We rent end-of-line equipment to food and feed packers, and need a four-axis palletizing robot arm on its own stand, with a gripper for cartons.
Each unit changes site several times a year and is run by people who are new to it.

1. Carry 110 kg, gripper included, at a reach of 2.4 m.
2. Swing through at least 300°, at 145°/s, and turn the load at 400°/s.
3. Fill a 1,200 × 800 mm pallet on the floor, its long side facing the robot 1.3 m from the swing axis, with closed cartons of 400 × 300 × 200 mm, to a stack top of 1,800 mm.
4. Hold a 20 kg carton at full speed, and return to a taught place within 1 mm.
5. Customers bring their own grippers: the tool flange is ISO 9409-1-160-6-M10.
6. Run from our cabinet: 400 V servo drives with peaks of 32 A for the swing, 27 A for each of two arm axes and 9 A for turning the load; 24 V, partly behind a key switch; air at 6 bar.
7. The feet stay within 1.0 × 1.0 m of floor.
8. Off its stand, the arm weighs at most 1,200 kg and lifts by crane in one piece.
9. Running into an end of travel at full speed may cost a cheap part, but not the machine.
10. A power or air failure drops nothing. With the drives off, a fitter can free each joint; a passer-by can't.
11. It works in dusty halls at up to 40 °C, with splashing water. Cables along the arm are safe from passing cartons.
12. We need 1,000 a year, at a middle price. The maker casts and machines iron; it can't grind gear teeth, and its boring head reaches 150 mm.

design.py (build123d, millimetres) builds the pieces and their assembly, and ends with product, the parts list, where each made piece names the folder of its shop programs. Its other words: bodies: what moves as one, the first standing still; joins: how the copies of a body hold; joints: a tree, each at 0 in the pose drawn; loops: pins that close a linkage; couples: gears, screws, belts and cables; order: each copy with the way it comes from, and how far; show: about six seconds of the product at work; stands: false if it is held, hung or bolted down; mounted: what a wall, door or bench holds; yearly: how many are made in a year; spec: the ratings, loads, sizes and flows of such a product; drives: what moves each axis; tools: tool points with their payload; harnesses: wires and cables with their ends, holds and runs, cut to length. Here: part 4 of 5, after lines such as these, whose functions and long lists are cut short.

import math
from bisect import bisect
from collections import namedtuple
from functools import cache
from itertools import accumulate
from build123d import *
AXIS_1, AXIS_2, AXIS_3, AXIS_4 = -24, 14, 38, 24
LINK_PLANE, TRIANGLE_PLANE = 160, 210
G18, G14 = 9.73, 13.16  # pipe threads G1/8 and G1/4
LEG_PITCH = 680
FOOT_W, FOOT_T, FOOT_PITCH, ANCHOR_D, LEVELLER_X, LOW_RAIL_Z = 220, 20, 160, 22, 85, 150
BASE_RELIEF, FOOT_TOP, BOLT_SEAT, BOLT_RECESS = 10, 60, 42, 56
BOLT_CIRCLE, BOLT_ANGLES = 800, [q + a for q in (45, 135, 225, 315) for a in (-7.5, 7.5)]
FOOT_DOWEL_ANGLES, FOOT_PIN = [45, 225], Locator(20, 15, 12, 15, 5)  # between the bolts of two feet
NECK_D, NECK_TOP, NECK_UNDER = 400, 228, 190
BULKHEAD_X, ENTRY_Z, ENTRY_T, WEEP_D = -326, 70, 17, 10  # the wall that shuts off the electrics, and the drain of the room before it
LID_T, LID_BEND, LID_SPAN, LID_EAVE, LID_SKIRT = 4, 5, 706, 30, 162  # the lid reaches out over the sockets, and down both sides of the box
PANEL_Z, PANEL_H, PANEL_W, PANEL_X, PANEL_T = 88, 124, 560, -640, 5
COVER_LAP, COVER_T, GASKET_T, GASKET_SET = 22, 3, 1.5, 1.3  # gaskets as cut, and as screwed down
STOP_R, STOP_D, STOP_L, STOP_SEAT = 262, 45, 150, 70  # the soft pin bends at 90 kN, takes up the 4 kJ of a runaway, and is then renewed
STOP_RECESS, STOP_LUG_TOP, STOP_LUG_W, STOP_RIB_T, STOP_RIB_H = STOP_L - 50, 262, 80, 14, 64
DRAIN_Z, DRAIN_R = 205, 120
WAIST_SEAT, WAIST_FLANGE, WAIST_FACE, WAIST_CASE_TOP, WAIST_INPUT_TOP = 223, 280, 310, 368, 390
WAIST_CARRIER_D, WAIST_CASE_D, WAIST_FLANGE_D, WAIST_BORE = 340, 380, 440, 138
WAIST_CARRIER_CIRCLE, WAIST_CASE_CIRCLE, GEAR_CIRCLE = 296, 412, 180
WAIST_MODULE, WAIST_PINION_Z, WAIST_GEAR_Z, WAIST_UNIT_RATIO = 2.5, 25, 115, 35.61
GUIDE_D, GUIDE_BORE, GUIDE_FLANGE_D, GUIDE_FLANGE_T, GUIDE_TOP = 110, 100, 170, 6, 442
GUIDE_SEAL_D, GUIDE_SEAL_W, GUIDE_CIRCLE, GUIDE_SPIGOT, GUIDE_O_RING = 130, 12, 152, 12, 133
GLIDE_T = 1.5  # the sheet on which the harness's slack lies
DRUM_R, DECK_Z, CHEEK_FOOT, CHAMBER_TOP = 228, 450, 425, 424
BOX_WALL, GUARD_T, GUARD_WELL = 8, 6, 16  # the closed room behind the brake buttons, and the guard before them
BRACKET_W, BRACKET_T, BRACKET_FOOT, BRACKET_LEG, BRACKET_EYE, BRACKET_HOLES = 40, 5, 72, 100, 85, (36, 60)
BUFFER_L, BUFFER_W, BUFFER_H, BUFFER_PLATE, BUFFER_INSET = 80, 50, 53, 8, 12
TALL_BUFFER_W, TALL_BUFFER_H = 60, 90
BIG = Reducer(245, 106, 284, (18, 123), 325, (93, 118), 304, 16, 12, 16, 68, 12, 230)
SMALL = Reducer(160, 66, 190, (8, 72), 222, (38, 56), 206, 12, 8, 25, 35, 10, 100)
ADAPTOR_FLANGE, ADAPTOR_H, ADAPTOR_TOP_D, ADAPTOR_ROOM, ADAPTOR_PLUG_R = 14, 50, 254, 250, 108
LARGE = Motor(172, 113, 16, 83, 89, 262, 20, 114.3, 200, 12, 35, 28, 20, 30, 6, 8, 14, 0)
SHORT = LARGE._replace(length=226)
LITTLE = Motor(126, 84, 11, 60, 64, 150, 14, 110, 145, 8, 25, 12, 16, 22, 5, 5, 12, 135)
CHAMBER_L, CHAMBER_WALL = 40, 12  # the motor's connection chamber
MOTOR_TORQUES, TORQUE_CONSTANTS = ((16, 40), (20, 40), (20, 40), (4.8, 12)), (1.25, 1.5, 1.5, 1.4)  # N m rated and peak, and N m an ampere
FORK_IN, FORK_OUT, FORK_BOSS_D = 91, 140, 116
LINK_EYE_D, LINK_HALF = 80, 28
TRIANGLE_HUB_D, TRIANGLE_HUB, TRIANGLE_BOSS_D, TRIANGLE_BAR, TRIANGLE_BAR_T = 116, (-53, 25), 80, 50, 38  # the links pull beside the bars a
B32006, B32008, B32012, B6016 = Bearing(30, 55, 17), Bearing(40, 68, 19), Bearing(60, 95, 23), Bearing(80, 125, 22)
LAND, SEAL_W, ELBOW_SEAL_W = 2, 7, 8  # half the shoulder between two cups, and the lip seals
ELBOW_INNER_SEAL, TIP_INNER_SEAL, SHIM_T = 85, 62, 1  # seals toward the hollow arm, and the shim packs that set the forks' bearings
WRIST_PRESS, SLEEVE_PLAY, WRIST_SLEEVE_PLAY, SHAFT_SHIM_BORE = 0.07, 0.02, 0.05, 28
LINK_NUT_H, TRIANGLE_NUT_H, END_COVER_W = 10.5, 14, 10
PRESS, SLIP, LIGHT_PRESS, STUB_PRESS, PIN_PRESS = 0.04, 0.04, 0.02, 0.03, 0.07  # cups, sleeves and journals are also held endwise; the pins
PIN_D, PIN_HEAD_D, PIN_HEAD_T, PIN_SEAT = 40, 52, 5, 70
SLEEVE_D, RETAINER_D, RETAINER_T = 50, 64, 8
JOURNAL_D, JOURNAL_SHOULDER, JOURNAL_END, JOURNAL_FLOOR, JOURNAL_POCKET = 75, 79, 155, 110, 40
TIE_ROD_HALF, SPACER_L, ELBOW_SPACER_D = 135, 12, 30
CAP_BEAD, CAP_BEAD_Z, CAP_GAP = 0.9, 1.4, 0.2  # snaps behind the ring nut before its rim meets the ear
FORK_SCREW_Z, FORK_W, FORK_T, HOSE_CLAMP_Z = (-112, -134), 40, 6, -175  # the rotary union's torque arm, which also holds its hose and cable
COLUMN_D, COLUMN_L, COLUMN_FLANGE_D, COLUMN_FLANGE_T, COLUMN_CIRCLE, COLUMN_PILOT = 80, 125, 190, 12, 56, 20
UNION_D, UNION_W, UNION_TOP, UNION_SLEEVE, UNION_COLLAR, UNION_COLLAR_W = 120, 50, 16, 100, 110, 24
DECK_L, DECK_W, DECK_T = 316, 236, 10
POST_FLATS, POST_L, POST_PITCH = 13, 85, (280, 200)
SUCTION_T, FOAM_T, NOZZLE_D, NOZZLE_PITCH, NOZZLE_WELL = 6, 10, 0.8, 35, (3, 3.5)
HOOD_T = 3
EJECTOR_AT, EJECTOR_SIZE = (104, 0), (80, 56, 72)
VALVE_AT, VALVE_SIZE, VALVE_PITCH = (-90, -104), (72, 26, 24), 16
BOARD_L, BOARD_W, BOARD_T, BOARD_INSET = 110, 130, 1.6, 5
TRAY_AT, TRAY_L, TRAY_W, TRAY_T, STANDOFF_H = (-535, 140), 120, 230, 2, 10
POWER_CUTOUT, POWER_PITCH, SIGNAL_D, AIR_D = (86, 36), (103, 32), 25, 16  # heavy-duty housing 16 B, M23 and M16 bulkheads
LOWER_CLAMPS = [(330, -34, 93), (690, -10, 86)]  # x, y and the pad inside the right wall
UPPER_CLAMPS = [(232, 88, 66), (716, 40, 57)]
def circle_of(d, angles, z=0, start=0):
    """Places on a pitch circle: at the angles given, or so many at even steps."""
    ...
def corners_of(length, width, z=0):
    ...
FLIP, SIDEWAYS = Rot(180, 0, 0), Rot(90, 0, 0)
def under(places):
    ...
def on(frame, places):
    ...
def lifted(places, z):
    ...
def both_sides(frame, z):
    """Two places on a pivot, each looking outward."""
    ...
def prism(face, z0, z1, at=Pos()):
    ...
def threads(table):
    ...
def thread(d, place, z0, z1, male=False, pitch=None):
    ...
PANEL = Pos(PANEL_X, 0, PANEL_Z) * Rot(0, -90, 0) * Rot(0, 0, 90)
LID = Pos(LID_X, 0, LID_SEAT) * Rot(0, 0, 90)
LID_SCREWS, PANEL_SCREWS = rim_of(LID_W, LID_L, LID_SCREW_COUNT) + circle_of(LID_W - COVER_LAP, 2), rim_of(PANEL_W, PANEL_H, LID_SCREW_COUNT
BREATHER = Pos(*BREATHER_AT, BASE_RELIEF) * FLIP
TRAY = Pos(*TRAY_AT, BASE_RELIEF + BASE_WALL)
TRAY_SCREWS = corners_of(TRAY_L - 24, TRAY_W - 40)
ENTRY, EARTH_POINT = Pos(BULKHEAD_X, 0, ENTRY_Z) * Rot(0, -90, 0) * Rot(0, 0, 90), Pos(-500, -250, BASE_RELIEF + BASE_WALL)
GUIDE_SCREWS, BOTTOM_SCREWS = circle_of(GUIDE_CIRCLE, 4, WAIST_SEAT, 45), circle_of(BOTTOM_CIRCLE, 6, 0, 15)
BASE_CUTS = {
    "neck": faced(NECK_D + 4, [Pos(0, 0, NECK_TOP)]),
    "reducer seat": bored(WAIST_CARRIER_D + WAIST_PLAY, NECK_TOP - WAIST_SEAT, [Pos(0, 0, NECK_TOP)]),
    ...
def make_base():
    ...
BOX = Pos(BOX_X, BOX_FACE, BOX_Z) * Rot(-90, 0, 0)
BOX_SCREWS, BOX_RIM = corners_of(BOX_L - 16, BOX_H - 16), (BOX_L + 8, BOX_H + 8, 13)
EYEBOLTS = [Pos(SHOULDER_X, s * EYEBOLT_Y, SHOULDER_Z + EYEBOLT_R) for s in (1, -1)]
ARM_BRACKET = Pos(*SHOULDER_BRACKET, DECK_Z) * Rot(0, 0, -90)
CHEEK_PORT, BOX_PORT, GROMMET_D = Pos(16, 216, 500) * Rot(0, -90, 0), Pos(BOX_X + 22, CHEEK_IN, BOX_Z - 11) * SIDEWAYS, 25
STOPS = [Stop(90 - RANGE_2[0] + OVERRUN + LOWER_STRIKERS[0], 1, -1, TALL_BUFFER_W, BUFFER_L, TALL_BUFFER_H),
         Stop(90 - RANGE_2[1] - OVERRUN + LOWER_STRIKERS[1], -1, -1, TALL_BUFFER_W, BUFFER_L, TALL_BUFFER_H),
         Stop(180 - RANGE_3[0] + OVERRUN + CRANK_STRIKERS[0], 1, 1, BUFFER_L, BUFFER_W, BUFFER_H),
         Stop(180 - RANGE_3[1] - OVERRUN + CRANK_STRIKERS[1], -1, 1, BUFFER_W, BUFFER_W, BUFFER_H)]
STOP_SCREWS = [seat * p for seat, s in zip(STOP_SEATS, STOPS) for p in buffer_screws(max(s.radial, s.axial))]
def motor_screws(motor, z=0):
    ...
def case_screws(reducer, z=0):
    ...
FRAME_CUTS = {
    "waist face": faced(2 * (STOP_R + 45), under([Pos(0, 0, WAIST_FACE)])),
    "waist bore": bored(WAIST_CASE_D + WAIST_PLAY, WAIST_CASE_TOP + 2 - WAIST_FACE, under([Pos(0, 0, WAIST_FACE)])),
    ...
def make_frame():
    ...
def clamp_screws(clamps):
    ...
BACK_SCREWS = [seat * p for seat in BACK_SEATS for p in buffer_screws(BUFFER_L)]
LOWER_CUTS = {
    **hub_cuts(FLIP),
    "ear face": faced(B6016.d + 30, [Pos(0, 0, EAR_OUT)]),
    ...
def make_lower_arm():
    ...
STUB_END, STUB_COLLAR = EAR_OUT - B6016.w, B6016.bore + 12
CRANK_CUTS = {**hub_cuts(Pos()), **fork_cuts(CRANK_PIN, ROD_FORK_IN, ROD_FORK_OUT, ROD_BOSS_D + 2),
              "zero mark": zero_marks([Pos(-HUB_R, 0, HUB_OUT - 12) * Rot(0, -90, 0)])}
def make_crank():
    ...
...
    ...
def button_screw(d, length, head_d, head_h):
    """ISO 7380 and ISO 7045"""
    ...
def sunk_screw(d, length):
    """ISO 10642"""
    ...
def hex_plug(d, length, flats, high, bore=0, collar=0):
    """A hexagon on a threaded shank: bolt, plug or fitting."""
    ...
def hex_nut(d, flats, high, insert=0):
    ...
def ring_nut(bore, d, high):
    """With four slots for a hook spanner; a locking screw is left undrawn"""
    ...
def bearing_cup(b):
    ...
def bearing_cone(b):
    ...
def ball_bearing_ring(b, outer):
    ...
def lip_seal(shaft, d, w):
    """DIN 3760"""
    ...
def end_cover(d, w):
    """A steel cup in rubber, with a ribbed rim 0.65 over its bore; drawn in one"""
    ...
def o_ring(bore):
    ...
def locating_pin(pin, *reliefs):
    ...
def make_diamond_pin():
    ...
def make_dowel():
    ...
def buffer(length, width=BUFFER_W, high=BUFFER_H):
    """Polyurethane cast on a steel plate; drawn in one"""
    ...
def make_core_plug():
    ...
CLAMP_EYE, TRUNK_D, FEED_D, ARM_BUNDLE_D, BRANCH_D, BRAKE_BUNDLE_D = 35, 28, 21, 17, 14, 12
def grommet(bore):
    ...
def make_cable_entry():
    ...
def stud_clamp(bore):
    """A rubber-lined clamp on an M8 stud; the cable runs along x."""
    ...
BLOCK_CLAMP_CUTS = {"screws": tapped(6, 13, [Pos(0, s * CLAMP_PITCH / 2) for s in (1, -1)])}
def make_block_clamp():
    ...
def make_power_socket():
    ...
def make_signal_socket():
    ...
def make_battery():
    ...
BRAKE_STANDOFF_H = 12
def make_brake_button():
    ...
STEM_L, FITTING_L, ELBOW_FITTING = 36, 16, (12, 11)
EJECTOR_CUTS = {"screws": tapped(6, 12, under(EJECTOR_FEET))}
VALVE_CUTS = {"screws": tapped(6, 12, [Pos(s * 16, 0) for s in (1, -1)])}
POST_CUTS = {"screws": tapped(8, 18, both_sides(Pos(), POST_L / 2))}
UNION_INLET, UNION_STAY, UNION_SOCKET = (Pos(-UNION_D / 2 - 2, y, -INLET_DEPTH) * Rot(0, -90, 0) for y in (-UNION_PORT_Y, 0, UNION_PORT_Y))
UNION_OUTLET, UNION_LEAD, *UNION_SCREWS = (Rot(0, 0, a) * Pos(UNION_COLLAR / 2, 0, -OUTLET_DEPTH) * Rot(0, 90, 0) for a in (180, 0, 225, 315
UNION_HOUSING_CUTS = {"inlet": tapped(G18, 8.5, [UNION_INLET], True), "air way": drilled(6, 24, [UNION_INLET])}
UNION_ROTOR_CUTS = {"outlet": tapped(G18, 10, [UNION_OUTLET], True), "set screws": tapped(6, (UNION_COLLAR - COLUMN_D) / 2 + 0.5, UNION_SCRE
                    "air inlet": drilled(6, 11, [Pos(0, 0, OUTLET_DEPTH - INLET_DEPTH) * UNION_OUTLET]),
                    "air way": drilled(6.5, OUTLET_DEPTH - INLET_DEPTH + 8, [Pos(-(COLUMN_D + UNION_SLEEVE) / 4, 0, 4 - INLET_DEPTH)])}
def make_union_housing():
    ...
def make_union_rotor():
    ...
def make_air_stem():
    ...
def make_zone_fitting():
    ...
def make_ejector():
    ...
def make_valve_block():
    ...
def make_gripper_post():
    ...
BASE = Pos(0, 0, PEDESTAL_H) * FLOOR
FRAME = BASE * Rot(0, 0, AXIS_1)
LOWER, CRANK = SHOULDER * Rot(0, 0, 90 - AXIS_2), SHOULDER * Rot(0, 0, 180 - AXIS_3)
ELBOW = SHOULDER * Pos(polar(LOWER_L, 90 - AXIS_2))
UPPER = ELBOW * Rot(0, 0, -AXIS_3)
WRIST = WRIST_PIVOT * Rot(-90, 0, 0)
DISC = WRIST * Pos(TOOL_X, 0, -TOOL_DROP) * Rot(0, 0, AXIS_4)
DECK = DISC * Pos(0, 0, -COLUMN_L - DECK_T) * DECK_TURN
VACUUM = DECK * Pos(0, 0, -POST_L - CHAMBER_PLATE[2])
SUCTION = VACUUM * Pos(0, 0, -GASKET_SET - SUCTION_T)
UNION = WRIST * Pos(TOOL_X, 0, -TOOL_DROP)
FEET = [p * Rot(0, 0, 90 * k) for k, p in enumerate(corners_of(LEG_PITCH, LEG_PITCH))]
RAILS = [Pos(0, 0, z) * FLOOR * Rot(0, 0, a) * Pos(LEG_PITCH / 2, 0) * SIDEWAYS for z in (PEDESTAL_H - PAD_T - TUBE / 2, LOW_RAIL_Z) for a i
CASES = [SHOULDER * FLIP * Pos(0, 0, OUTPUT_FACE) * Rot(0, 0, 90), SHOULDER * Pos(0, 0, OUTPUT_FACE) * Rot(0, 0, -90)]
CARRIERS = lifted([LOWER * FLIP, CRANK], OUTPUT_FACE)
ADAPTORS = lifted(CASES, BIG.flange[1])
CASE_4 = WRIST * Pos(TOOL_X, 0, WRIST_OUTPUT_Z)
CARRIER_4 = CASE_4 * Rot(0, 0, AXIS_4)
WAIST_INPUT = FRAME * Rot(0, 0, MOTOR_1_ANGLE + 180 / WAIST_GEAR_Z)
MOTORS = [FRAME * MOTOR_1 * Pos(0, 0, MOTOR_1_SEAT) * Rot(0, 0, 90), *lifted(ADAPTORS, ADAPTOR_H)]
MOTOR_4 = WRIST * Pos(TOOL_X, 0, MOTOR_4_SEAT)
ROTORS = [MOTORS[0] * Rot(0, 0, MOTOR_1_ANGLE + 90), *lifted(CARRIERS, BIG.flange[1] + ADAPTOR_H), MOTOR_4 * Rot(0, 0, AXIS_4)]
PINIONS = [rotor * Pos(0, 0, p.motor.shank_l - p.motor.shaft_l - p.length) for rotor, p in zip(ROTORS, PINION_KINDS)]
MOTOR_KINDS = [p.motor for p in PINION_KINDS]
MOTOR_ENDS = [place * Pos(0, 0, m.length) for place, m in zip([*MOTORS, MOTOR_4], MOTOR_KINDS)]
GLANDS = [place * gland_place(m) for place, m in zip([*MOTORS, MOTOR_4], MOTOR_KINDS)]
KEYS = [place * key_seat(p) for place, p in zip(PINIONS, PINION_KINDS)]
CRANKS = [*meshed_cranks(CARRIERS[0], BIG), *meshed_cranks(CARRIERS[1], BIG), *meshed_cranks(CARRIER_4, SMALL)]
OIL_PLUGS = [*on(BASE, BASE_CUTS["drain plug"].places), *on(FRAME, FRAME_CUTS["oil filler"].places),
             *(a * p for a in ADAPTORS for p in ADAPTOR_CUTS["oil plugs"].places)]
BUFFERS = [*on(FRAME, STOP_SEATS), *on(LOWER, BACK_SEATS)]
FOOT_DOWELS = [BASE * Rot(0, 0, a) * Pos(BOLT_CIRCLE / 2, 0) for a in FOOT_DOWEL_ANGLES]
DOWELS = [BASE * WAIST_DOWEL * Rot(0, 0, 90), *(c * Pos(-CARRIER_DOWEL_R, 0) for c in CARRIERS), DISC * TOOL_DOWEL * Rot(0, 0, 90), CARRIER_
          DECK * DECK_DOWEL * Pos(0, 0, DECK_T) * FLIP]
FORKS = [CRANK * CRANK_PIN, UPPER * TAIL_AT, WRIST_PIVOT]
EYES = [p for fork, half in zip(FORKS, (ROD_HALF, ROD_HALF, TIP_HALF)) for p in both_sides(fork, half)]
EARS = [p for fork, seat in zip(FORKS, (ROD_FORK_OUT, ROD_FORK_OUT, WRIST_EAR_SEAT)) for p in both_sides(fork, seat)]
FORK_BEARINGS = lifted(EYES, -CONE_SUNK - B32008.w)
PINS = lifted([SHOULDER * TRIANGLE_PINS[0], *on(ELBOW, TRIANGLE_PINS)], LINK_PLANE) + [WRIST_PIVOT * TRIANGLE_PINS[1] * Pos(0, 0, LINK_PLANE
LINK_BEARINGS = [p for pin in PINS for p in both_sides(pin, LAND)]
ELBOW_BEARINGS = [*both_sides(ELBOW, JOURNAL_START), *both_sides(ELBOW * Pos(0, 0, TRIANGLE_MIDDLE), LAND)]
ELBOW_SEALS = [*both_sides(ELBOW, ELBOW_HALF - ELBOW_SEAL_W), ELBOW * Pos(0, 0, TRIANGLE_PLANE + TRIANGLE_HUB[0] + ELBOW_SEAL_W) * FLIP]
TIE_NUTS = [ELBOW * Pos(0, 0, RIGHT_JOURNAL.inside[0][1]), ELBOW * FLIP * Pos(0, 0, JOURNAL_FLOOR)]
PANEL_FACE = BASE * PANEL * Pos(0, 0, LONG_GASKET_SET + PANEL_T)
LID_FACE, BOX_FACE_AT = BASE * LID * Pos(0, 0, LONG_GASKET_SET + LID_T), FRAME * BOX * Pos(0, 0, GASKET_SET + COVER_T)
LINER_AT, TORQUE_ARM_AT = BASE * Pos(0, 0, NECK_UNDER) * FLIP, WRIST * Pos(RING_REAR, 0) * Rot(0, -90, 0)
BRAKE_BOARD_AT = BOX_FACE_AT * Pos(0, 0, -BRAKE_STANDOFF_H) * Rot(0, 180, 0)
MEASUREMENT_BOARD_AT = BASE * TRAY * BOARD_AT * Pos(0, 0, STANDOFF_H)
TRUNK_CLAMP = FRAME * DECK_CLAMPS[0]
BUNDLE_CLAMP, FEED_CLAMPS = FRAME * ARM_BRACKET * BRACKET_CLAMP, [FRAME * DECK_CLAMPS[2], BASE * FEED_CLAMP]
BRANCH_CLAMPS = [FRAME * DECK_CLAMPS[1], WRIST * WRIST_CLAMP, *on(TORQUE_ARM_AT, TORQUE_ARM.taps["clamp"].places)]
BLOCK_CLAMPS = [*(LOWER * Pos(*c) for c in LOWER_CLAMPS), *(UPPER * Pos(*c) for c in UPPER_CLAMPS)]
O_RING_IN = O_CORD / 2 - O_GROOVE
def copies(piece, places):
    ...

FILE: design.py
if __name__ == "__main__":
    assembly = Compound(children=[
        *copies(make_pedestal_foot(), FEET),  # Pedestal foot
        *copies(hex_plug(20, 50, 30, 12.5), [p * Pos(LEVELLER_X, 0, 50) for p in FEET]),  # Levelling screw
        *copies(hex_nut(20, 30, 18), [p * Pos(LEVELLER_X, 0, FOOT_T) for p in FEET]),  # Levelling nut
        *copies(make_pedestal_leg(), corners_of(LEG_PITCH, LEG_PITCH, FOOT_T + LEG_L / 2)),  # Pedestal leg
        RAILS[0] * make_pedestal_front_rail(),  # Pedestal front rail-1
        *copies(make_pedestal_rail(), RAILS[1:]),  # Pedestal rail
        BASE * Pos(0, 0, -PAD_T) * make_pedestal_top(),  # Pedestal top-1
        FOOT_DOWELS[0] * locating_pin(FOOT_PIN),  # Base dowel-1
        FOOT_DOWELS[1] * make_diamond_pin(),  # Diamond pin-1
        *copies(ring(25, 44, 0, 4), on(BASE, circle_of(BOLT_CIRCLE, BOLT_ANGLES, BOLT_SEAT))),  # Anchor washer
        *copies(hex_plug(24, 70, 36, 15), on(BASE, circle_of(BOLT_CIRCLE, BOLT_ANGLES, BOLT_SEAT + 4))),  # Anchor bolt

        BASE * make_base(),  # Base-1
        BASE * make_guide_tube(),  # Guide tube-1
        BASE * make_guide_flange(),  # Guide flange-1
        BASE * Pos(0, 0, GUIDE_RING_Z) * o_ring(GUIDE_O_RING),  # Guide tube O-ring-1
        *copies(sunk_screw(5, 16), on(BASE, GUIDE_SCREWS)),  # Guide tube screw
        LINER_AT * make_cable_liner(),  # Cable liner-1
        *copies(sunk_screw(5, 25), on(LINER_AT, LINER_SCREWS)),  # Liner screw
        BASE * BREATHER * hex_plug(G14, 9, 17, 6, 4),  # Breather drain-1
        BASE * Pos(0, 0, BASE_RELIEF - GLIDE_T) * make_glide_sheet(),  # Glide sheet-1
        BASE * Pos(0, 0, BASE_RELIEF - GLIDE_T - COVER_T) * make_bottom_plate(),  # Bottom plate-1
        BASE * LID * make_lid_gasket(),  # Lid gasket-1
        LID_FACE * Pos(0, 0, -LID_T) * make_base_lid(),  # Base lid-1
        BASE * PANEL * make_panel_gasket(),  # Panel gasket-1
        PANEL_FACE * Pos(0, 0, -PANEL_T) * make_connector_plate(),  # Connector plate-1
        *copies(button_screw(6, 16, 10.5, 3.3), [*on(LID_FACE, LID_SCREWS), *on(PANEL_FACE, PANEL_SCREWS), *on(BASE, lifted(BASE_CUTS["bottom screws"].places, GLIDE_T + COVER_T))]),  # Plate screw
        PANEL_FACE * POWER_AT * make_power_socket(),  # Power socket-1
        PANEL_FACE * SIGNAL_AT * make_signal_socket(),  # Signal socket-1
        PANEL_FACE * AIR_AT * hex_plug(AIR_D, 20, 22, 12, 6),  # Air bulkhead-1
        PANEL_FACE * AIR_AT * Pos(0, 0, -PANEL_T - 5) * hex_nut(AIR_D, 22, 5),  # Bulkhead nut-1
        *copies(cap_screw(4, 10), [*on(PANEL_FACE, lifted(POWER_SCREWS + SIGNAL_SCREWS, 4)), *on(DECK, lifted(HOOD_SCREWS, HOOD_T))]),  # Small screw
        BASE * TRAY * make_board_tray(),  # Board tray-1
        *copies(ring(3, 4.2, 0, STANDOFF_H), on(BASE * TRAY * BOARD_AT, BOARD_HOLES)),  # Tray standoff
        MEASUREMENT_BOARD_AT * make_measurement_board(),  # Measurement board-1
        BASE * TRAY * BATTERY_AT * Pos(0, 0, TRAY_T) * make_battery(),  # Battery-1
        *copies(cap_screw(6, 12), [*(BASE * TRAY * p * Pos(0, 0, TRAY_T + ear) for p, ear in zip(TRAY_SCREWS, (2, 2, 0, 0))), BASE * EARTH_POINT * Pos(0, 0, 1.6)]),  # Floor screw
        BASE * EARTH_POINT * ring(6.4, 11, 0, 1.6),  # Earth washer-1
        BASE * ENTRY * make_cable_entry(),  # Cable entry-1
        *copies(cap_screw(4, 25), on(BASE * ENTRY, corners_of(*POWER_PITCH, ENTRY_T))),  # Cable entry screw

        FRAME * make_frame(),  # Frame-1
        FRAME * make_waist_reducer_case(),  # Waist reducer case-1
        BASE * make_waist_reducer_carrier(),  # Waist reducer carrier-1
        WAIST_INPUT * make_waist_reducer_input(),  # Waist reducer input-1
        *copies(main_bearing(WAIST_CARRIER_D), [FRAME * Pos(0, 0, z) for z in WAIST_LEVELS]),  # Waist main bearing
        FRAME * Pos(0, 0, WAIST_FACE + O_RING_IN) * o_ring(WAIST_SEAL),  # Waist O-ring-1
        BASE * Pos(DRAIN_R, 0, WAIST_SEAT - O_RING_IN) * o_ring(DRAIN_SEAL),  # Drain O-ring-1
        WAIST_INPUT * Pos(0, 0, WAIST_INPUT_TOP) * make_waist_gear(),  # Waist gear-1
        *copies(cap_screw(8, 25), [*on(WAIST_INPUT, lifted(GEAR_SCREWS, WAIST_INPUT_TOP)), *on(MOTOR_4, motor_screws(LITTLE, LITTLE.flange_t)), *on(DECK, lifted(POSTS, DECK_T)), *on(DECK, under(lifted(POSTS, -POST_L - DECK_T)))]),  # Screw M8
        *copies(cap_screw(12, 50), on(FRAME, under(circle_of(WAIST_CASE_CIRCLE, 16, WAIST_FLANGE, 11.25)))),  # Waist case screw
        *copies(cap_screw(16, 55), on(BASE, under(circle_of(WAIST_CARRIER_CIRCLE, 12, NECK_UNDER, 15)))),  # Waist carrier screw
        FRAME * Pos(0, 0, CHAMBER_TOP + 2) * lip_seal(GUIDE_D, GUIDE_SEAL_D, GUIDE_SEAL_W),  # Guide tube seal-1
        FRAME * Pos(0, 0, DECK_Z) * make_cable_collar(),  # Cable collar-1
        FRAME * Pos(STOP_R, 0, WAIST_FACE + STOP_SEAT - STOP_L) * make_stop_pin(),  # Stop pin-1
        FRAME * Pos(STOP_R, 0, WAIST_FACE + STOP_SEAT - STOP_L + STOP_RECESS) * FLIP * cap_screw(10, 70),  # Stop pin screw-1
        *copies(button_screw(16, 12, 28, 3), on(FRAME, EYEBOLTS)),  # Blanking screw
        *copies(buffer(BUFFER_L, TALL_BUFFER_W, TALL_BUFFER_H), BUFFERS[:2]),  # Tall buffer
        *copies(buffer(BUFFER_L), BUFFERS[2:3] + BUFFERS[4:]),  # Buffer
        BUFFERS[3] * buffer(BUFFER_W),  # Small buffer-1
        *copies(cap_screw(8, 20), lifted([*on(FRAME, STOP_SCREWS), *on(LOWER, BACK_SCREWS)], BUFFER_PLATE)),  # Buffer screw
        *copies(make_dowel(), DOWELS),  # Dowel
        *copies(hex_plug(G14, 10, 17, 9, collar=20), OIL_PLUGS),  # Oil plug
        FRAME * BOX * make_brake_gasket(),  # Brake gasket-1
        BOX_FACE_AT * Pos(0, 0, -COVER_T) * make_brake_cover(),  # Brake cover-1
        BOX_FACE_AT * make_button_guard(),  # Button guard-1
        BOX_FACE_AT * Pos(0, 0, GUARD_T) * flat_piece(BRAKE_SIGN),  # Brake sign-1
        *copies(ring(3, 4.2, 0, BRAKE_STANDOFF_H), on(BOX_FACE_AT, under(BRAKE_BOARD_HOLES))),  # Cover standoff
        BRAKE_BOARD_AT * make_brake_board(),  # Brake board-1
        *copies(make_brake_button(), on(BOX_FACE_AT, lifted(BUTTONS, -BRAKE_STANDOFF_H))),  # Brake button
        *copies(button_screw(3, 6, 5.6, 2.4), lifted([*on(MEASUREMENT_BOARD_AT, BOARD_HOLES), *on(BRAKE_BOARD_AT, BRAKE_BOARD_HOLES)], BOARD_T)),  # Board screw
        FRAME * ARM_BRACKET * make_cable_bracket(),  # Cable bracket-1
        *copies(cap_screw(6, 16), [*on(FRAME, lifted(FRAME_CUTS["bracket screws"].places, BRACKET_T)), *on(WRIST, lifted(FORK_SCREWS, FORK_T))]),  # Bracket screw
        TRUNK_CLAMP * stud_clamp(TRUNK_D),  # Trunk clamp-1
        *copies(stud_clamp(FEED_D), FEED_CLAMPS),  # Feed clamp
        BUNDLE_CLAMP * stud_clamp(ARM_BUNDLE_D + 1),  # Bundle clamp-1
        *copies(stud_clamp(BRANCH_D), BRANCH_CLAMPS),  # Branch clamp
        FRAME * CHEEK_PORT * grommet(BRANCH_D),  # Grommet-1
        FRAME * BOX_PORT * grommet(BRAKE_BUNDLE_D),  # Brake grommet-1
        *copies(make_block_clamp(), BLOCK_CLAMPS),  # Block clamp
        *copies(cap_screw(6, 20), [*on(LOWER, clamp_screws(LOWER_CLAMPS)), *on(UPPER, clamp_screws(UPPER_CLAMPS)), *on(DECK, under(EJECTOR_SCREWS) + lifted(VALVE_SCREWS, DECK_T))]),  # Clamp screw

        MOTORS[0] * motor_case(SHORT),  # Waist motor case-1
        MOTORS[0] * motor_stator(SHORT),  # Waist motor stator-1
        ROTORS[0] * motor_rotor(SHORT),  # Waist motor rotor-1
        *copies(motor_bearing(SHORT), [MOTORS[0] * Pos(0, 0, z) for z in (0, motor_levels(SHORT)[1])]),  # Waist motor bearing
        MOTORS[0] * motor_brake(SHORT),  # Waist motor brake-1
        MOTORS[0] * motor_resolver(SHORT),  # Waist motor resolver-1
        *copies(motor_case(LARGE), MOTORS[1:]),  # Shoulder motor case
        *copies(motor_stator(LARGE), MOTORS[1:]),  # Shoulder motor stator
        *copies(motor_rotor(LARGE), ROTORS[1:3]),  # Shoulder motor rotor
        *copies(motor_bearing(LARGE), [m * Pos(0, 0, z) for m in MOTORS[1:] for z in (0, motor_levels(LARGE)[1])]),  # Shoulder motor bearing
        *copies(motor_brake(LARGE), MOTORS[1:]),  # Shoulder motor brake
        *copies(motor_resolver(LARGE), MOTORS[1:]),  # Shoulder motor resolver
        *copies(o_ring(motor_seal(LARGE)), lifted(MOTORS, -O_RING_IN)),  # Motor O-ring
        *copies(cable_gland(LARGE), GLANDS[:3]),  # Motor gland
        *copies(make_motor_gasket(), MOTOR_ENDS[:3]),  # Motor gasket
        *copies(make_motor_cover(), lifted(MOTOR_ENDS[:3], GASKET_SET)),  # Motor cover
        *copies(cap_screw(12, 35), [m * p for m in MOTORS for p in motor_screws(LARGE, LARGE.flange_t)]),  # Motor screw
        *copies(cap_screw(5, 20), [end * p for end, m in zip(MOTOR_ENDS, MOTOR_KINDS) for p in cover_screws(m, GASKET_SET + COVER_GRIP)]),  # Motor cover screw
        *copies(cap_screw(5, 20), on(BOX_FACE_AT, lifted(BOX_SCREWS, GUARD_T))),  # Brake cover screw
        PINIONS[0] * make_waist_pinion(),  # Waist pinion-1
        *copies(make_shoulder_pinion(), PINIONS[1:3]),  # Shoulder pinion
        *copies(prism(key_outline(LARGE), 0, LARGE.key), KEYS[:3]),  # Pinion key
        PINIONS[0] * FLIP * cap_screw(8, 90),  # Waist pinion screw-1
        *copies(cap_screw(8, 80), under(PINIONS[1:3])),  # Shoulder pinion screw

        *copies(reducer_case(BIG), CASES),  # Shoulder reducer case
        *copies(reducer_carrier(BIG, BIG_CARRIER_CUTS), CARRIERS),  # Shoulder reducer carrier
        *copies(reducer_crank(BIG), CRANKS[:6]),  # Shoulder reducer gear
        *copies(main_bearing(BIG.carrier_d), [c * Pos(0, 0, z) for c in CASES for z in bearing_levels(BIG.case[0], BIG.carrier_h)]),  # Shoulder main bearing
        *copies(o_ring(BIG.seal), lifted(CARRIERS, -O_RING_IN)),  # Carrier O-ring
        *copies(o_ring(case_seal(BIG)), lifted(CASES, BIG.case[1] + O_RING_IN)),  # Case O-ring
        *copies(cap_screw(16, 130), [c * p for c in CARRIERS for p in BIG_CARRIER_CUTS["screws"].places]),  # Shoulder carrier screw
        *copies(make_motor_adaptor(), ADAPTORS),  # Motor adaptor
        *copies(cap_screw(12, 60), [a * p for a in ADAPTORS for p in case_screws(BIG, ADAPTOR_FLANGE)]),  # Shoulder case screw

        LOWER * make_lower_arm(),  # Lower arm-1
        CRANK * make_crank(),  # Crank-1
        LOWER * Pos(0, 0, STUB_END) * ball_bearing_ring(B6016, True),  # Support bearing outer ring-1
        CRANK * Pos(0, 0, STUB_END) * ball_bearing_ring(B6016, False),  # Support bearing inner ring-1
        UPPER * make_upper_arm(),  # Upper arm-1
        UPPER * TAIL_HOLE * make_core_plug(),  # Core plug-1
        FORKS[0] * Rot(0, 0, AXIS_3 - AXIS_2 - 90) * make_parallel_rod(),  # Parallel rod-1
        ELBOW * Pos(0, 0, TRIANGLE_PLANE) * make_triangle(),  # Triangle-1
        PINS[0] * Rot(0, 0, 90 - AXIS_2) * make_lower_link(),  # Lower link-1
        PINS[2] * Rot(0, 0, -AXIS_3) * make_upper_link(),  # Upper link-1

        *copies(bearing_cup(B32012), ELBOW_BEARINGS),  # Elbow bearing cup
        *copies(bearing_cone(B32012), ELBOW_BEARINGS),  # Elbow bearing cone
        *copies(lip_seal(JOURNAL_D, B32012.d, ELBOW_SEAL_W), ELBOW_SEALS),  # Elbow seal
        *copies(lip_seal(B32012.bore, ELBOW_INNER_SEAL, ELBOW_SEAL_W), under(both_sides(ELBOW, JOURNAL_START - 1))),  # Elbow inner seal
        ELBOW * make_right_journal(),  # Right journal-1
        ELBOW * FLIP * make_left_journal(),  # Left journal-1
        ELBOW * make_tie_rod(),  # Tie rod-1
        ELBOW * make_elbow_spacer(),  # Elbow spacer-1
        ELBOW * Pos(0, 0, -JOURNAL_TIP) * ring(17, ELBOW_SPACER_D, 0, SHIM_T),  # Elbow shim-1
        *copies(ring(17, 30, 0, 3), TIE_NUTS),  # Tie rod washer
        *copies(hex_nut(16, 24, 14.8, 4.8), lifted(TIE_NUTS, 3)),  # Tie rod nut
        *copies(ring_nut(JOURNAL_D, 98, 13), both_sides(ELBOW, FORK_OUT)),  # Ring nut
        ELBOW * FLIP * Pos(0, 0, FORK_OUT + CAP_GAP) * make_elbow_cap(),  # Elbow cap-1
        ELBOW * Pos(0, 0, JOURNAL_END) * make_journal_spacer(),  # Journal spacer-1
        ELBOW * Pos(0, 0, TRIANGLE_NUT) * ring_nut(B32012.bore, 80, TRIANGLE_NUT_H),  # Triangle nut-1
        ELBOW * Pos(0, 0, TRIANGLE_PLANE + TRIANGLE_HUB[1] - END_COVER_W) * end_cover(B32012.d, END_COVER_W),  # Triangle cap-1

        *copies(bearing_cup(B32008), FORK_BEARINGS),  # Pivot bearing cup
        *copies(bearing_cone(B32008), FORK_BEARINGS),  # Pivot bearing cone
        *copies(lip_seal(SLEEVE_D, B32008.d, SEAL_W), lifted(EYES, -SEAL_W)),  # Pivot seal
        *copies(lip_seal(B32008.bore, TIP_INNER_SEAL, SEAL_W), under(lifted(FORK_BEARINGS[4:], -1))),  # Pivot inner seal
        *copies(make_rod_shaft(), lifted(FORKS[:2], SHIM_T / 2)),  # Rod shaft
        FORKS[2] * Pos(0, 0, SHIM_T / 2) * make_wrist_shaft(),  # Wrist shaft-1
        *copies(ring(SHAFT_SHIM_BORE, B32008.bore - 0.1, 0, SHIM_T), lifted(EARS[1::2], -SHIM_T)),  # Shaft shim
        *copies(make_rod_sleeve(), lifted(EYES[:4], -CONE_SUNK)),  # Rod sleeve
        *copies(make_wrist_sleeve(), lifted(EYES[4:], -CONE_SUNK)),  # Wrist sleeve
        *copies(ring(B32008.bore + 0.1, SLEEVE_D - 0.1, 0, SHIM_T), lifted(EARS, -SHIM_T)),  # Pivot shim
        *copies(make_retainer(), EARS),  # Retainer
        *copies(sunk_screw(8, 25), lifted(EARS, RETAINER_T)),  # Retainer screw

        *copies(make_link_pin(), PINS),  # Link pin
        *copies(bearing_cup(B32006), LINK_BEARINGS),  # Link bearing cup
        *copies(bearing_cone(B32006), LINK_BEARINGS),  # Link bearing cone
        *copies(lip_seal(PIN_D, B32006.d, SEAL_W), lifted(PINS, LINK_HALF - SEAL_W)),  # Link seal
        *copies(ring_nut(B32006.bore, 45, LINK_NUT_H), lifted(under(PINS), PAIR)),  # Link nut
        *copies(end_cover(B32006.d, END_COVER_W), lifted(under(PINS), PAIR + LINK_NUT_H + 2.5 - END_COVER_W)),  # Link cap

        WRIST * make_wrist_housing(),  # Wrist housing-1
        CASE_4 * reducer_case(SMALL),  # Wrist reducer case-1

        CARRIER_4 * reducer_carrier(SMALL, SMALL_CARRIER_CUTS),  # Wrist reducer carrier-1
        *copies(reducer_crank(SMALL), CRANKS[6:]),  # Wrist reducer gear
        *copies(main_bearing(SMALL.carrier_d), [CASE_4 * Pos(0, 0, z) for z in bearing_levels(SMALL.case[0], SMALL.carrier_h)]),  # Wrist main bearing
        CASE_4 * Pos(0, 0, SMALL.case[1] + O_RING_IN) * o_ring(case_seal(SMALL)),  # Wrist case O-ring-1
        CARRIER_4 * Pos(0, 0, -O_RING_IN) * o_ring(SMALL.seal),  # Wrist carrier O-ring-1
        *copies(cap_screw(8, 35), on(CASE_4, under(case_screws(SMALL, SMALL.flange[0])))),  # Wrist case screw
        MOTOR_4 * motor_case(LITTLE),  # Wrist motor case-1
        MOTOR_4 * motor_stator(LITTLE),  # Wrist motor stator-1
        ROTORS[3] * motor_rotor(LITTLE),  # Wrist motor rotor-1
        *copies(motor_bearing(LITTLE), [MOTOR_4 * Pos(0, 0, z) for z in (0, motor_levels(LITTLE)[1])]),  # Wrist motor bearing
        MOTOR_4 * motor_brake(LITTLE),  # Wrist motor brake-1
        MOTOR_4 * motor_resolver(LITTLE),  # Wrist motor resolver-1
        MOTOR_4 * Pos(0, 0, -O_RING_IN) * o_ring(motor_seal(LITTLE)),  # Wrist motor O-ring-1
        GLANDS[3] * cable_gland(LITTLE),  # Wrist motor gland-1
        MOTOR_ENDS[3] * make_wrist_motor_gasket(),  # Wrist motor gasket-1
        MOTOR_ENDS[3] * Pos(0, 0, GASKET_SET) * make_wrist_motor_cover(),  # Wrist motor cover-1
        PINIONS[3] * make_wrist_pinion(),  # Wrist pinion-1
        KEYS[3] * prism(key_outline(LITTLE), 0, LITTLE.key),  # Wrist pinion key-1
        PINIONS[3] * FLIP * cap_screw(5, 60),  # Wrist pinion screw-1
        DISC * make_tool_disc(),  # Tool disc-1
        DISC * DISC_DRAIN * screw(G14, 10, [(G14 / 2, 0)], 7),  # Wrist drain plug-1
        WRIST * WRIST_FILLER * hex_plug(G14, 10, 17, 9, collar=20),  # Wrist filler plug-1
        *copies(cap_screw(12, 40), on(DISC, under(lifted(DISC_SCREWS, 13)))),  # Disc screw

        DISC * make_column(),  # Column-1
        *copies(cap_screw(10, 25), under([*on(DISC, lifted(TOOL_SCREWS, -COLUMN_FLANGE_T)), *on(DECK, circle_of(COLUMN_CIRCLE, 4, 0, 45))])),  # Tool screw
        UNION * make_union_housing(),  # Union housing-1
        DISC * make_union_rotor(),  # Union rotor-1
        *copies(screw(6, 16, [(3, 0)], 3), on(DISC, lifted(UNION_SCREWS, 16 - (UNION_COLLAR - COLUMN_D + SLIP) / 2))),  # Union set screw
        UNION * UNION_INLET * make_air_stem(),  # Air stem-1
        TORQUE_ARM_AT * make_torque_arm(),  # Torque arm-1
        DISC * UNION_OUTLET * hex_plug(G18, 7, 13, FITTING_L, 6),  # Air fitting-1
        DECK * make_gripper_deck(),  # Gripper deck-1
        DECK * Pos(*EJECTOR_AT, DECK_T) * make_ejector(),  # Ejector-1
        DECK * Pos(*VALVE_AT) * make_valve_block(),  # Valve block-1
        *copies(make_gripper_post(), on(DECK, lifted(POSTS, -POST_L / 2))),  # Gripper post
        DECK * Pos(0, 0, DECK_T) * make_gripper_hood(),  # Gripper hood-1
        VACUUM * make_vacuum_chamber(),  # Vacuum chamber-1
        *copies(make_zone_fitting(), on(VACUUM, CHAMBER_CUTS["zone ports"].places)),  # Zone fitting
        VACUUM * Pos(0, 0, -GASKET_T) * make_suction_gasket(),  # Suction gasket-1
        SUCTION * make_suction_plate(),  # Suction plate-1
        *copies(sunk_screw(5, 16), on(SUCTION, under(SUCTION_SCREWS))),  # Suction plate screw
        SUCTION * Pos(0, 0, -FOAM_T) * make_foam_pad(),  # Foam pad-1
    ])


# ---------------------------------------------------------------- the product

WHITE, GREY, BLACK, RUBBER = "#eee9e3 paint", "#7d8184 paint", "blackened steel", "black rubber"
IRON, ALLOY, GEAR_STEEL, STEEL, SHEET = "ductile iron", "alloy steel 42CrMo4", "case-hardening steel 16MnCr5", "mild steel S235", "steel DC01"
CAST_ALUMINIUM, ALUMINIUM, TOUGH_STEEL, ACETAL = "aluminium A356", "aluminium 6061-T6", "structural steel S355", "acetal (POM)"


def made(material, finish, *names, **more):
    return {name: {"folder": name.lower().replace(" ", "_"), "material": material, "finish": finish, **more} for name in names}


def bought(what, finish=None, **more):
    return {"bought": what, **({"finish": finish} if finish else {}), **more}


def seal(what, finish=RUBBER):
    return bought(what, finish, material="rubber NBR")


def male(d, length, pitch=None):
    return [thread(d, Pos(), 0, -length, True, pitch)]


def female(d, length, pitch):
    return [thread(d, Pos(), 0, length, False, pitch)]


def motor_pieces(name, m, what, grams):
    # The shaft stands in the gearbox's oil, so each motor comes with a lip seal in its pilot; that is left undrawn
    case = {"threads": [*threads(motor_cuts(m)), thread(gland_thread(m), gland_place(m), 0, -CHAMBER_WALL, pitch=1.5)]}
    parts = [("case", WHITE, case), ("stator", "copper", {}), ("rotor", "steel", {"threads": threads(rotor_cuts(m))}), ("bearing", "steel", {}), ("brake", BLACK, {}), ("resolver", "brass", {})]
    return {f"{name} {part}": bought(what, finish, grams=g, **more) for (part, finish, more), g in zip(parts, grams)}


# Each reducer comes with its lobed discs, ring pins and output lip seal; these and the oil are left undrawn
WAIST_REDUCER = "cycloidal reducer, hollow, size 320C, 35.61:1, 3136 Nm"
SHOULDER_REDUCER = "cycloidal reducer, size 320E, 171:1, 3136 Nm"
WRIST_REDUCER = "cycloidal reducer, size 80E, 57:1, 784 Nm"
# The union's balls, rotary seals and slip rings are left undrawn
ROTARY_UNION = f"through-bore rotary union {COLUMN_D} on ball bearings, one air way G1/8 of 10 bar, slip ring of 4 x 24 V 2 A"
PIECES = {
    **{name: made(IRON, WHITE, name, threads=threads(cuts))[name] for name, cuts in
       (("Base", BASE_CUTS), ("Frame", FRAME_CUTS), ("Lower arm", LOWER_CUTS), ("Crank", CRANK_CUTS), ("Motor adaptor", ADAPTOR_CUTS))},
    **made(IRON, WHITE, "Upper arm", "Parallel rod", "Triangle", "Lower link", "Upper link"),
    **made(CAST_ALUMINIUM, WHITE, "Wrist housing", "Motor cover", "Wrist motor cover"),
    **made(GEAR_STEEL, "steel", "Waist pinion", "Shoulder pinion", "Wrist pinion"),
    **made(ALLOY, "steel", "Rod shaft", "Wrist shaft", "Rod sleeve", "Wrist sleeve", "Journal spacer", "Tie rod"),
    **made("steel C45", "steel", "Elbow spacer"),
    **made(ALLOY, "steel", "Left journal", threads=round_threads(LEFT_JOURNAL)),
    **made(ALLOY, "steel", "Right journal", threads=round_threads(RIGHT_JOURNAL)),
    **made(ALLOY, WHITE, "Link pin", threads=round_threads(LINK_PIN)),
    **made(TOUGH_STEEL, WHITE, "Stop pin"),
    **made("steel C45", WHITE, "Retainer"),
    **made("steel C45", BLACK, "Tool disc"),
    **made("steel C45", "steel", "Guide tube", "Guide flange"),
    **made("PP", "#eee9e3 plastic", "Elbow cap", "Glide sheet"),
    **made(SHEET, WHITE, "Brake cover"),
    **made(SHEET, "zinc steel", "Base lid", "Bottom plate", "Board tray"),
    **made(STEEL, "zinc steel", "Connector plate", "Cable bracket", "Torque arm"),
    **made("rubber NBR", RUBBER, "Lid gasket", "Panel gasket", "Brake gasket", "Motor gasket", "Wrist motor gasket", "Suction gasket"),
    **made("FR4", "green plastic", "Measurement board", "Brake board"),
    **made(STEEL, GREY, "Pedestal foot", threads=threads(PEDESTAL_FOOT.taps)),
    **made(STEEL, GREY, "Pedestal leg", "Pedestal front rail", "Pedestal rail", "Pedestal top"),
    **made(ALUMINIUM, WHITE, "Button guard"),
    **made(ALUMINIUM, "aluminium", "Column", "Gripper deck", "Suction plate"),
    **made(ACETAL, "#eee9e3 plastic", "Cable collar", "Cable liner"),
    **made(ALUMINIUM, "black anodised aluminium", "Vacuum chamber"),
    **made("aluminium 5052-H32", "#8f8c8c paint", "Gripper hood"),
    **made("foam", RUBBER, "Foam pad"),

    **motor_pieces("Waist motor", SHORT, f"AC servo motor 400 V 4 kW 16 Nm, {TORQUE_CONSTANTS[0]} Nm/A, to 4500 rpm, oil-tight at the shaft, with 24 V brake of 40 Nm and resolver", (5000, 8000, 4500, 300, 3000, 200)),
    **motor_pieces("Shoulder motor", LARGE, f"AC servo motor 400 V 5 kW 20 Nm, {TORQUE_CONSTANTS[1]} Nm/A, to 4000 rpm, oil-tight at the shaft, with 24 V brake of 40 Nm and resolver", (5500, 10000, 5500, 300, 3000, 200)),
    **motor_pieces("Wrist motor", LITTLE, f"AC servo motor 400 V 1.5 kW 4.8 Nm, {TORQUE_CONSTANTS[3]} Nm/A, to 4200 rpm, oil-tight at the shaft, with 24 V brake of 8 Nm and resolver", (2400, 1400, 1100, 120, 800, 100)),
    **{f"{name} gland": bought(f"split EMC cable gland M{gland_thread(m)}x1.5", WHITE, grams=45, threads=male(gland_thread(m), 8, 1.5)) for name, m in (("Motor", LARGE), ("Wrist motor", LITTLE))},
    "Waist reducer case": bought(WAIST_REDUCER, WHITE, grams=29000),
    "Waist reducer carrier": bought(WAIST_REDUCER, "steel", grams=42500, threads=threads(WAIST_CARRIER_CUTS)),
    "Waist reducer input": bought(WAIST_REDUCER, "steel", grams=4500, threads=threads(WAIST_INPUT_CUTS)),
    "Waist main bearing": bought(WAIST_REDUCER, "chrome", grams=1750),
    "Waist gear": bought(f"centre gear for size 320C, module {WAIST_MODULE}, {WAIST_GEAR_Z} teeth, case-hardened and ground to grade 6", "steel", grams=5500),
    "Shoulder reducer case": bought(SHOULDER_REDUCER, WHITE, grams=14000),
    "Shoulder reducer carrier": bought(SHOULDER_REDUCER, "steel", grams=25000),
    "Shoulder reducer gear": bought(SHOULDER_REDUCER, "steel", grams=950),
    "Shoulder main bearing": bought(SHOULDER_REDUCER, "chrome", grams=1200),
    "Wrist reducer case": bought(WRIST_REDUCER, WHITE, grams=4300),
    "Wrist reducer carrier": bought(WRIST_REDUCER, "steel", grams=6500, threads=threads(SMALL_CARRIER_CUTS)),
    "Wrist reducer gear": bought(WRIST_REDUCER, "steel", grams=240),
    "Wrist main bearing": bought(WRIST_REDUCER, "chrome", grams=780),
    **{f"{name} bearing {part}": bought(f"tapered roller bearing {size} X", "chrome", grams=round(share * grams))
       for name, size, grams in (("Elbow", 32012, 590), ("Pivot", 32008, 270), ("Link", 32006, 170)) for part, share in (("cup", 0.3), ("cone", 0.7))},
    **{f"Support bearing {part} ring": bought("sealed ball bearing 6016 2RS C4", "chrome", grams=430) for part in ("outer", "inner")},
    "Guide tube seal": seal("shaft seal DIN 3760 110x130x12"), "Elbow seal": seal("shaft seal DIN 3760 75x95x8"),
    "Pivot seal": seal("shaft seal DIN 3760 50x68x7"), "Link seal": seal("shaft seal DIN 3760 40x55x7"),
    "Elbow inner seal": seal("shaft seal DIN 3760 60x85x8"), "Pivot inner seal": seal("shaft seal DIN 3760 40x62x7"),
    "Pivot shim": bought("shim rings DIN 988 40x50, picked to about 1 thick", "steel", grams=5.5),
    "Shaft shim": bought("shim rings DIN 988 28x40, picked to about 1 thick", "steel", grams=5),
    "Elbow shim": bought("hardened shim rings 17x30, picked to about 1 thick", "steel", grams=3.8),
    "Breather drain": bought("breather drain plug G1/4, IP66", "brass", grams=16, threads=male(G14, 9)),
    "Blanking screw": bought("polyamide blanking screw M16", "#eee9e3 plastic", grams=4, threads=male(16, 12)),
    "Triangle cap": seal("sealing end cover 95x10", WHITE), "Link cap": seal("sealing end cover 55x10", WHITE), "Core plug": seal("rubber blanking plug 50"),
    "Grommet": seal(f"slit cable grommet {GROMMET_D}x{BRANCH_D}"), "Brake grommet": seal(f"slit sealing grommet {GROMMET_D}x{BRAKE_BUNDLE_D}"),
    "Cable entry": bought("split cable entry frame, size 16, IP66, with gasket and slit inserts", "black plastic", grams=110),  # its inserts are drawn as one hole
    **{f"{name} O-ring": seal(f"ORING {bore}x{O_CORD}") for name, bore in (("Waist", WAIST_SEAL), ("Drain", DRAIN_SEAL), ("Guide tube", GUIDE_O_RING), ("Motor", motor_seal(LARGE)), ("Carrier", BIG.seal),
       ("Case", case_seal(BIG)), ("Wrist case", case_seal(SMALL)), ("Wrist motor", motor_seal(LITTLE)), ("Wrist carrier", SMALL.seal))},
    "Ring nut": bought("lock nut DIN 981 KM15", WHITE, grams=290, threads=female(JOURNAL_D, 13, 2)),
    "Triangle nut": bought("lock nut KMFE 12 with locking screw", "steel", grams=210, threads=female(B32012.bore, TRIANGLE_NUT_H, 2)),
    "Link nut": bought("lock nut KMFE 6 with locking screw", "steel", grams=66, threads=female(B32006.bore, LINK_NUT_H, 1.5)),
    **{name: bought(f"polyurethane buffer {s.radial}x{s.axial}x{s.high}, {hardness}, on a steel plate", "#d8d2c4 plastic", grams=grams)
       for name, s, hardness, grams in zip(("Tall buffer", "Buffer", "Small buffer"), STOPS[1:], ("95 Shore A", "95 Shore A", "60 Shore D"), (735, 440, 265))},
    "Wrist filler plug": bought("screw plug DIN 910 G1/4 with sealing washer, painted", WHITE, grams=26, threads=male(G14, 10)),
    "Wrist drain plug": bought("magnetic pipe plug DIN 906 G1/4", "zinc steel", grams=8, threads=male(G14, 10)),
    "Oil plug": bought("screw plug DIN 910 G1/4 with sealing washer", BLACK, grams=26, threads=male(G14, 10)),
    "Pinion key": bought("parallel key DIN 6885 A 6x6x22", "steel", grams=6), "Wrist pinion key": bought("parallel key DIN 6885 A 5x5x14", "steel", grams=3),
    "Union housing": bought(ROTARY_UNION, "#5f6264 paint", grams=900, threads=threads(UNION_HOUSING_CUTS)),
    "Union rotor": bought(ROTARY_UNION, "steel", grams=1300, threads=threads(UNION_ROTOR_CUTS)),
    "Power socket": bought("heavy-duty bulkhead socket 16 B, 500 V, three modules of 4 poles 40 A, one of 8 poles 16 A, and two earth terminals", "grey paint", grams=260),
    "Signal socket": bought("M23 flange socket, 12 poles", "chrome", grams=60),
    "Battery": bought("lithium battery pack 7.2 V 3.6 Ah, two primary A cells, with holder, fuse, PTC thermistor and leads", "#25407a plastic", grams=70),
    "Brake button": bought("sealed changeover push button for boards, with a fixed bezel, 28 V 3 A", "black plastic", grams=5),
    "Brake sign": bought("printed aluminium sign 90x32x1, self-adhesive: A freed arm sinks. Sling it first.", "#f0c020 paint", grams=8),
    "Air bulkhead": bought("push-in bulkhead union M16x1 for hose 8", "brass", grams=40, threads=male(AIR_D, 20, 1)),
    "Bulkhead nut": bought("bulkhead nut M16x1", "brass", grams=9, threads=female(AIR_D, 5, 1)),
    # The cable clamps open to take the bundle; each is drawn closed, in one piece
    **{f"{name} clamp": bought(f"rubber-lined cable clamp {d} on a stud M8", "zinc steel", grams=45, threads=male(8, 10))
       for name, d in (("Trunk", TRUNK_D), ("Feed", FEED_D), ("Bundle", ARM_BUNDLE_D + 1), ("Branch", BRANCH_D))},
    "Block clamp": bought(f"polyamide cable clamp {ARM_BUNDLE_D} with two inserts M6", "black plastic", grams=40, threads=threads(BLOCK_CLAMP_CUTS)),
    "Air stem": bought("extended push-in fitting G1/8 for hose 8", "chrome", grams=28, threads=male(G18, 7)),
    "Air fitting": bought("push-in fitting G1/8 for hose 8", "chrome", grams=15, threads=male(G18, 7)),
    "Zone fitting": bought("push-in elbow G1/8 for hose 6", "black plastic", grams=12, threads=male(G18, 7)),
    "Ejector": bought("compact multi-stage vacuum ejector, 6 bar, 60 l/min at 60% vacuum, 24 V 3 W, with normally open valve, blow-off valve, non-return valve, filter, silencer, and a vacuum switch on a port of its own", "#5f6264 plastic", grams=700, threads=threads(EJECTOR_CUTS)),
    "Valve block": bought("vacuum manifold with four flow valves that shut at 30 l/min", "aluminium", grams=130, threads=threads(VALVE_CUTS)),
    "Gripper post": bought(f"hexagon spacer M8x{POST_L}, aluminium", "aluminium", grams=30, threads=threads(POST_CUTS)),
    # Reducer screws are of class 12.9. Screws and the elbow's ring nuts are set with threadlocker, pipe threads and the connector plate's screws with sealant
    "Anchor bolt": bought("ISO4017 M24x70", BLACK), "Anchor washer": bought("ISO7089 M24", BLACK),
    "Base dowel": bought("locating dowel pin DIN 6321 B 20x15", "steel", grams=49), "Diamond pin": bought("relieved locating dowel pin DIN 6321 C 20x15", "steel", grams=40),
    "Dowel": bought("diamond locating dowel pin DIN 6321 C 10x10", "steel", grams=6),
    "Levelling screw": bought("ISO4017 M20x50"), "Levelling nut": bought("ISO4032 M20"),
    "Buffer screw": bought("ISO4762 M8x20"), "Cable entry screw": bought("ISO4762 M4x25"), "Union set screw": bought("ISO4026 M6x16"),
    "Plate screw": bought("ISO7380 M6x16"), "Small screw": bought("ISO4762 M4x10"), "Floor screw": bought("ISO4762 M6x12"), "Earth washer": bought("serrated lock washer DIN 6798 A 6.4", "zinc steel", grams=0.4),
    "Tray standoff": bought("STANDOFF M3x10"), "Cover standoff": bought("STANDOFF M3x12"), "Board screw": bought("ISO7045 M3x6"),
    "Screw M8": bought("ISO4762 M8x25"), "Waist case screw": bought("ISO4762 M12x50", WHITE), "Waist carrier screw": bought("ISO4762 M16x55"),
    "Stop pin screw": bought("ISO4762 M10x70"), "Bracket screw": bought("ISO4762 M6x16"), "Clamp screw": bought("ISO4762 M6x20"),
    "Motor screw": bought("ISO4762 M12x35", WHITE), "Motor cover screw": bought("ISO4762 M5x20"), "Brake cover screw": bought("ISO4762 M5x20"),
    "Waist pinion screw": bought("ISO4762 M8x90"), "Shoulder pinion screw": bought("ISO4762 M8x80"), "Wrist pinion screw": bought("ISO4762 M5x60"),
    "Shoulder carrier screw": bought("ISO4762 M16x130"), "Shoulder case screw": bought("ISO4762 M12x60", WHITE),
    "Tie rod washer": bought("ISO7089 M16"), "Tie rod nut": bought("ISO7040 M16"), "Retainer screw": bought("ISO10642 M8x25", BLACK),
    "Wrist case screw": bought("ISO4762 M8x35", WHITE), "Disc screw": bought("ISO4762 M12x40"), "Tool screw": bought("ISO4762 M10x25"),
    "Suction plate screw": bought("ISO10642 M5x16"), "Guide tube screw": bought("ISO10642 M5x16"), "Liner screw": bought("ISO10642 M5x25"),
}


def n(name, first=1, last=None):
    """Copies first to last of a piece."""
    return [f"{name}-{k}" for k in range(first, (last or first) + 1)]


def nth(k, *names, each=1):
    """The k-th set of each of these pieces."""
    return [copy for name in names for copy in n(name, (k - 1) * each + 1, k * each)]


def one(*names):
    return nth(1, *names)


MOTOR_NAMES = [("Waist motor", 1), ("Shoulder motor", 1), ("Shoulder motor", 2), ("Wrist motor", 1)]


def motor_unit(k):
    name, k = MOTOR_NAMES[k - 1]
    return nth(k, *(f"{name} {part}" for part in ("case", "stator", "brake", "resolver"))) + nth(k, f"{name} bearing", each=2)


def motor_part(k, part):
    name, copy = MOTOR_NAMES[k - 1]
    return f"{name} {part}-{copy}" if f"{name} {part}" in PIECES else f"Motor {part}-{k}"


def motor_fixed(k):
    return motor_unit(k) + [motor_part(k, part) for part in ("O-ring", "gland", "gasket", "cover")] + nth(k, "Motor cover screw", each=4)


def fork_inner(k):
    shaft, sleeves = (n("Rod shaft", k), nth(k, "Rod sleeve", each=2)) if k < 3 else (n("Wrist shaft"), n("Wrist sleeve", 1, 2))
    return shaft + sleeves + nth(k, "Pivot shim", "Retainer", "Retainer screw", "Pivot bearing cone", each=2) + n("Shaft shim", k)


def fork_outer(k):
    return nth(k, "Pivot bearing cup", "Pivot seal", each=2)


def pin_inner(k):
    return nth(k, "Link pin", "Link nut") + nth(k, "Link bearing cone", each=2)


def pin_outer(k):
    return nth(k, "Link seal", "Link cap") + nth(k, "Link bearing cup", each=2)


def shoulder_output(k):
    return nth(k, "Shoulder reducer carrier", "Carrier O-ring") + nth(k, "Shoulder carrier screw", each=9) + n("Dowel", k + 1)


PINION_SETS = [one("Waist pinion", "Pinion key", "Waist pinion screw"), *([f"Shoulder pinion-{k}", f"Pinion key-{k + 1}", f"Shoulder pinion screw-{k}"] for k in (1, 2)),
               one("Wrist pinion", "Wrist pinion key", "Wrist pinion screw")]
CRANK_COPIES = n("Shoulder reducer gear", 1, 6) + n("Wrist reducer gear", 1, 3)
BODIES = {
    "base": ["Base-1"],
    "frame": one("Frame", "Waist reducer case", "Waist O-ring", "Guide tube seal", "Cable collar", "Stop pin", "Stop pin screw", "Small buffer", "Brake gasket", "Brake cover", "Button guard", "Brake sign", "Brake board")
    + one("Cable bracket", "Trunk clamp", "Branch clamp", "Grommet", "Brake grommet") + nth(1, "Waist main bearing", "Bracket screw", "Shoulder reducer case", "Case O-ring", "Motor adaptor", each=2)
    + nth(1, "Cover standoff", "Brake button", "Brake cover screw", "Shoulder main bearing", each=4) + nth(1, "Tall buffer", "Blanking screw", each=2) + n("Buffer") + n("Buffer screw", 1, 8)
    + n("Waist case screw", 1, 16) + n("Oil plug", 2, 6) + n("Board screw", 5, 8) + one("Bundle clamp", "Feed clamp")
    + n("Motor screw", 1, 12) + n("Shoulder case screw", 1, 32) + motor_fixed(1) + motor_fixed(2) + motor_fixed(3) + pin_inner(1),
    "lower arm": one("Lower arm", "Support bearing outer ring", "Right journal", "Left journal", "Tie rod", "Elbow spacer", "Elbow shim", "Elbow cap", "Journal spacer", "Triangle nut")
    + nth(1, "Tie rod washer", "Tie rod nut", "Ring nut", "Block clamp", each=2) + nth(1, "Elbow bearing cone", "Clamp screw", each=4) + shoulder_output(1)
    + n("Buffer", 2, 3) + n("Buffer screw", 9, 12),
    "crank": one("Crank", "Support bearing inner ring") + shoulder_output(2) + fork_inner(1),
    "rod": one("Parallel rod") + fork_outer(1) + fork_outer(2),
    "upper arm": one("Upper arm", "Core plug") + nth(1, "Elbow bearing cup", "Elbow seal", "Elbow inner seal", "Pivot inner seal", each=2) + n("Block clamp", 3, 4) + n("Clamp screw", 5, 8) + fork_inner(2) + fork_outer(3),
    "triangle": one("Triangle", "Triangle cap") + n("Elbow bearing cup", 3, 4) + n("Elbow seal", 3) + pin_inner(2) + pin_inner(3),
    "lower link": one("Lower link") + pin_outer(1) + pin_outer(2),
    "upper link": one("Upper link") + pin_outer(3) + pin_outer(4),
    "wrist": one("Wrist housing", "Wrist reducer case", "Wrist case O-ring", "Wrist filler plug", "Union housing", "Air stem", "Torque arm") + n("Wrist main bearing", 1, 2)
    + n("Wrist case screw", 1, 12) + n("Screw M8", 9, 12) + n("Bracket screw", 3, 4) + n("Branch clamp", 2, 3) + motor_fixed(4) + fork_inner(3) + pin_inner(4),
    "tool": one("Tool disc", "Wrist drain plug", "Wrist reducer carrier", "Wrist carrier O-ring", "Column", "Union rotor", "Air fitting") + n("Union set screw", 1, 2)
    + one("Gripper deck", "Ejector", "Valve block", "Gripper hood", "Vacuum chamber", "Suction gasket", "Suction plate", "Foam pad")
    + n("Disc screw", 1, 6) + n("Tool screw", 1, 10) + n("Dowel", 4, 6) + n("Gripper post", 1, 4) + n("Zone fitting", 1, 5) + n("Screw M8", 13, 20) + n("Small screw", 9, 12)
    + n("Suction plate screw", 1, 8) + n("Clamp screw", 9, 12),
    "waist gear": one("Waist reducer input", "Waist gear") + n("Screw M8", 1, 8),
    **{f"rotor {k}": [motor_part(k, "rotor"), *parts] for k, parts in enumerate(PINION_SETS, 1)},
    **{f"eccentric {k}": [copy] for k, copy in enumerate(CRANK_COPIES, 1)},
}


def pressed(into, parts):
    return [[part, into, "press"] for part in parts]


RAIL_COPIES = n("Pedestal front rail") + n("Pedestal rail", 1, 7)
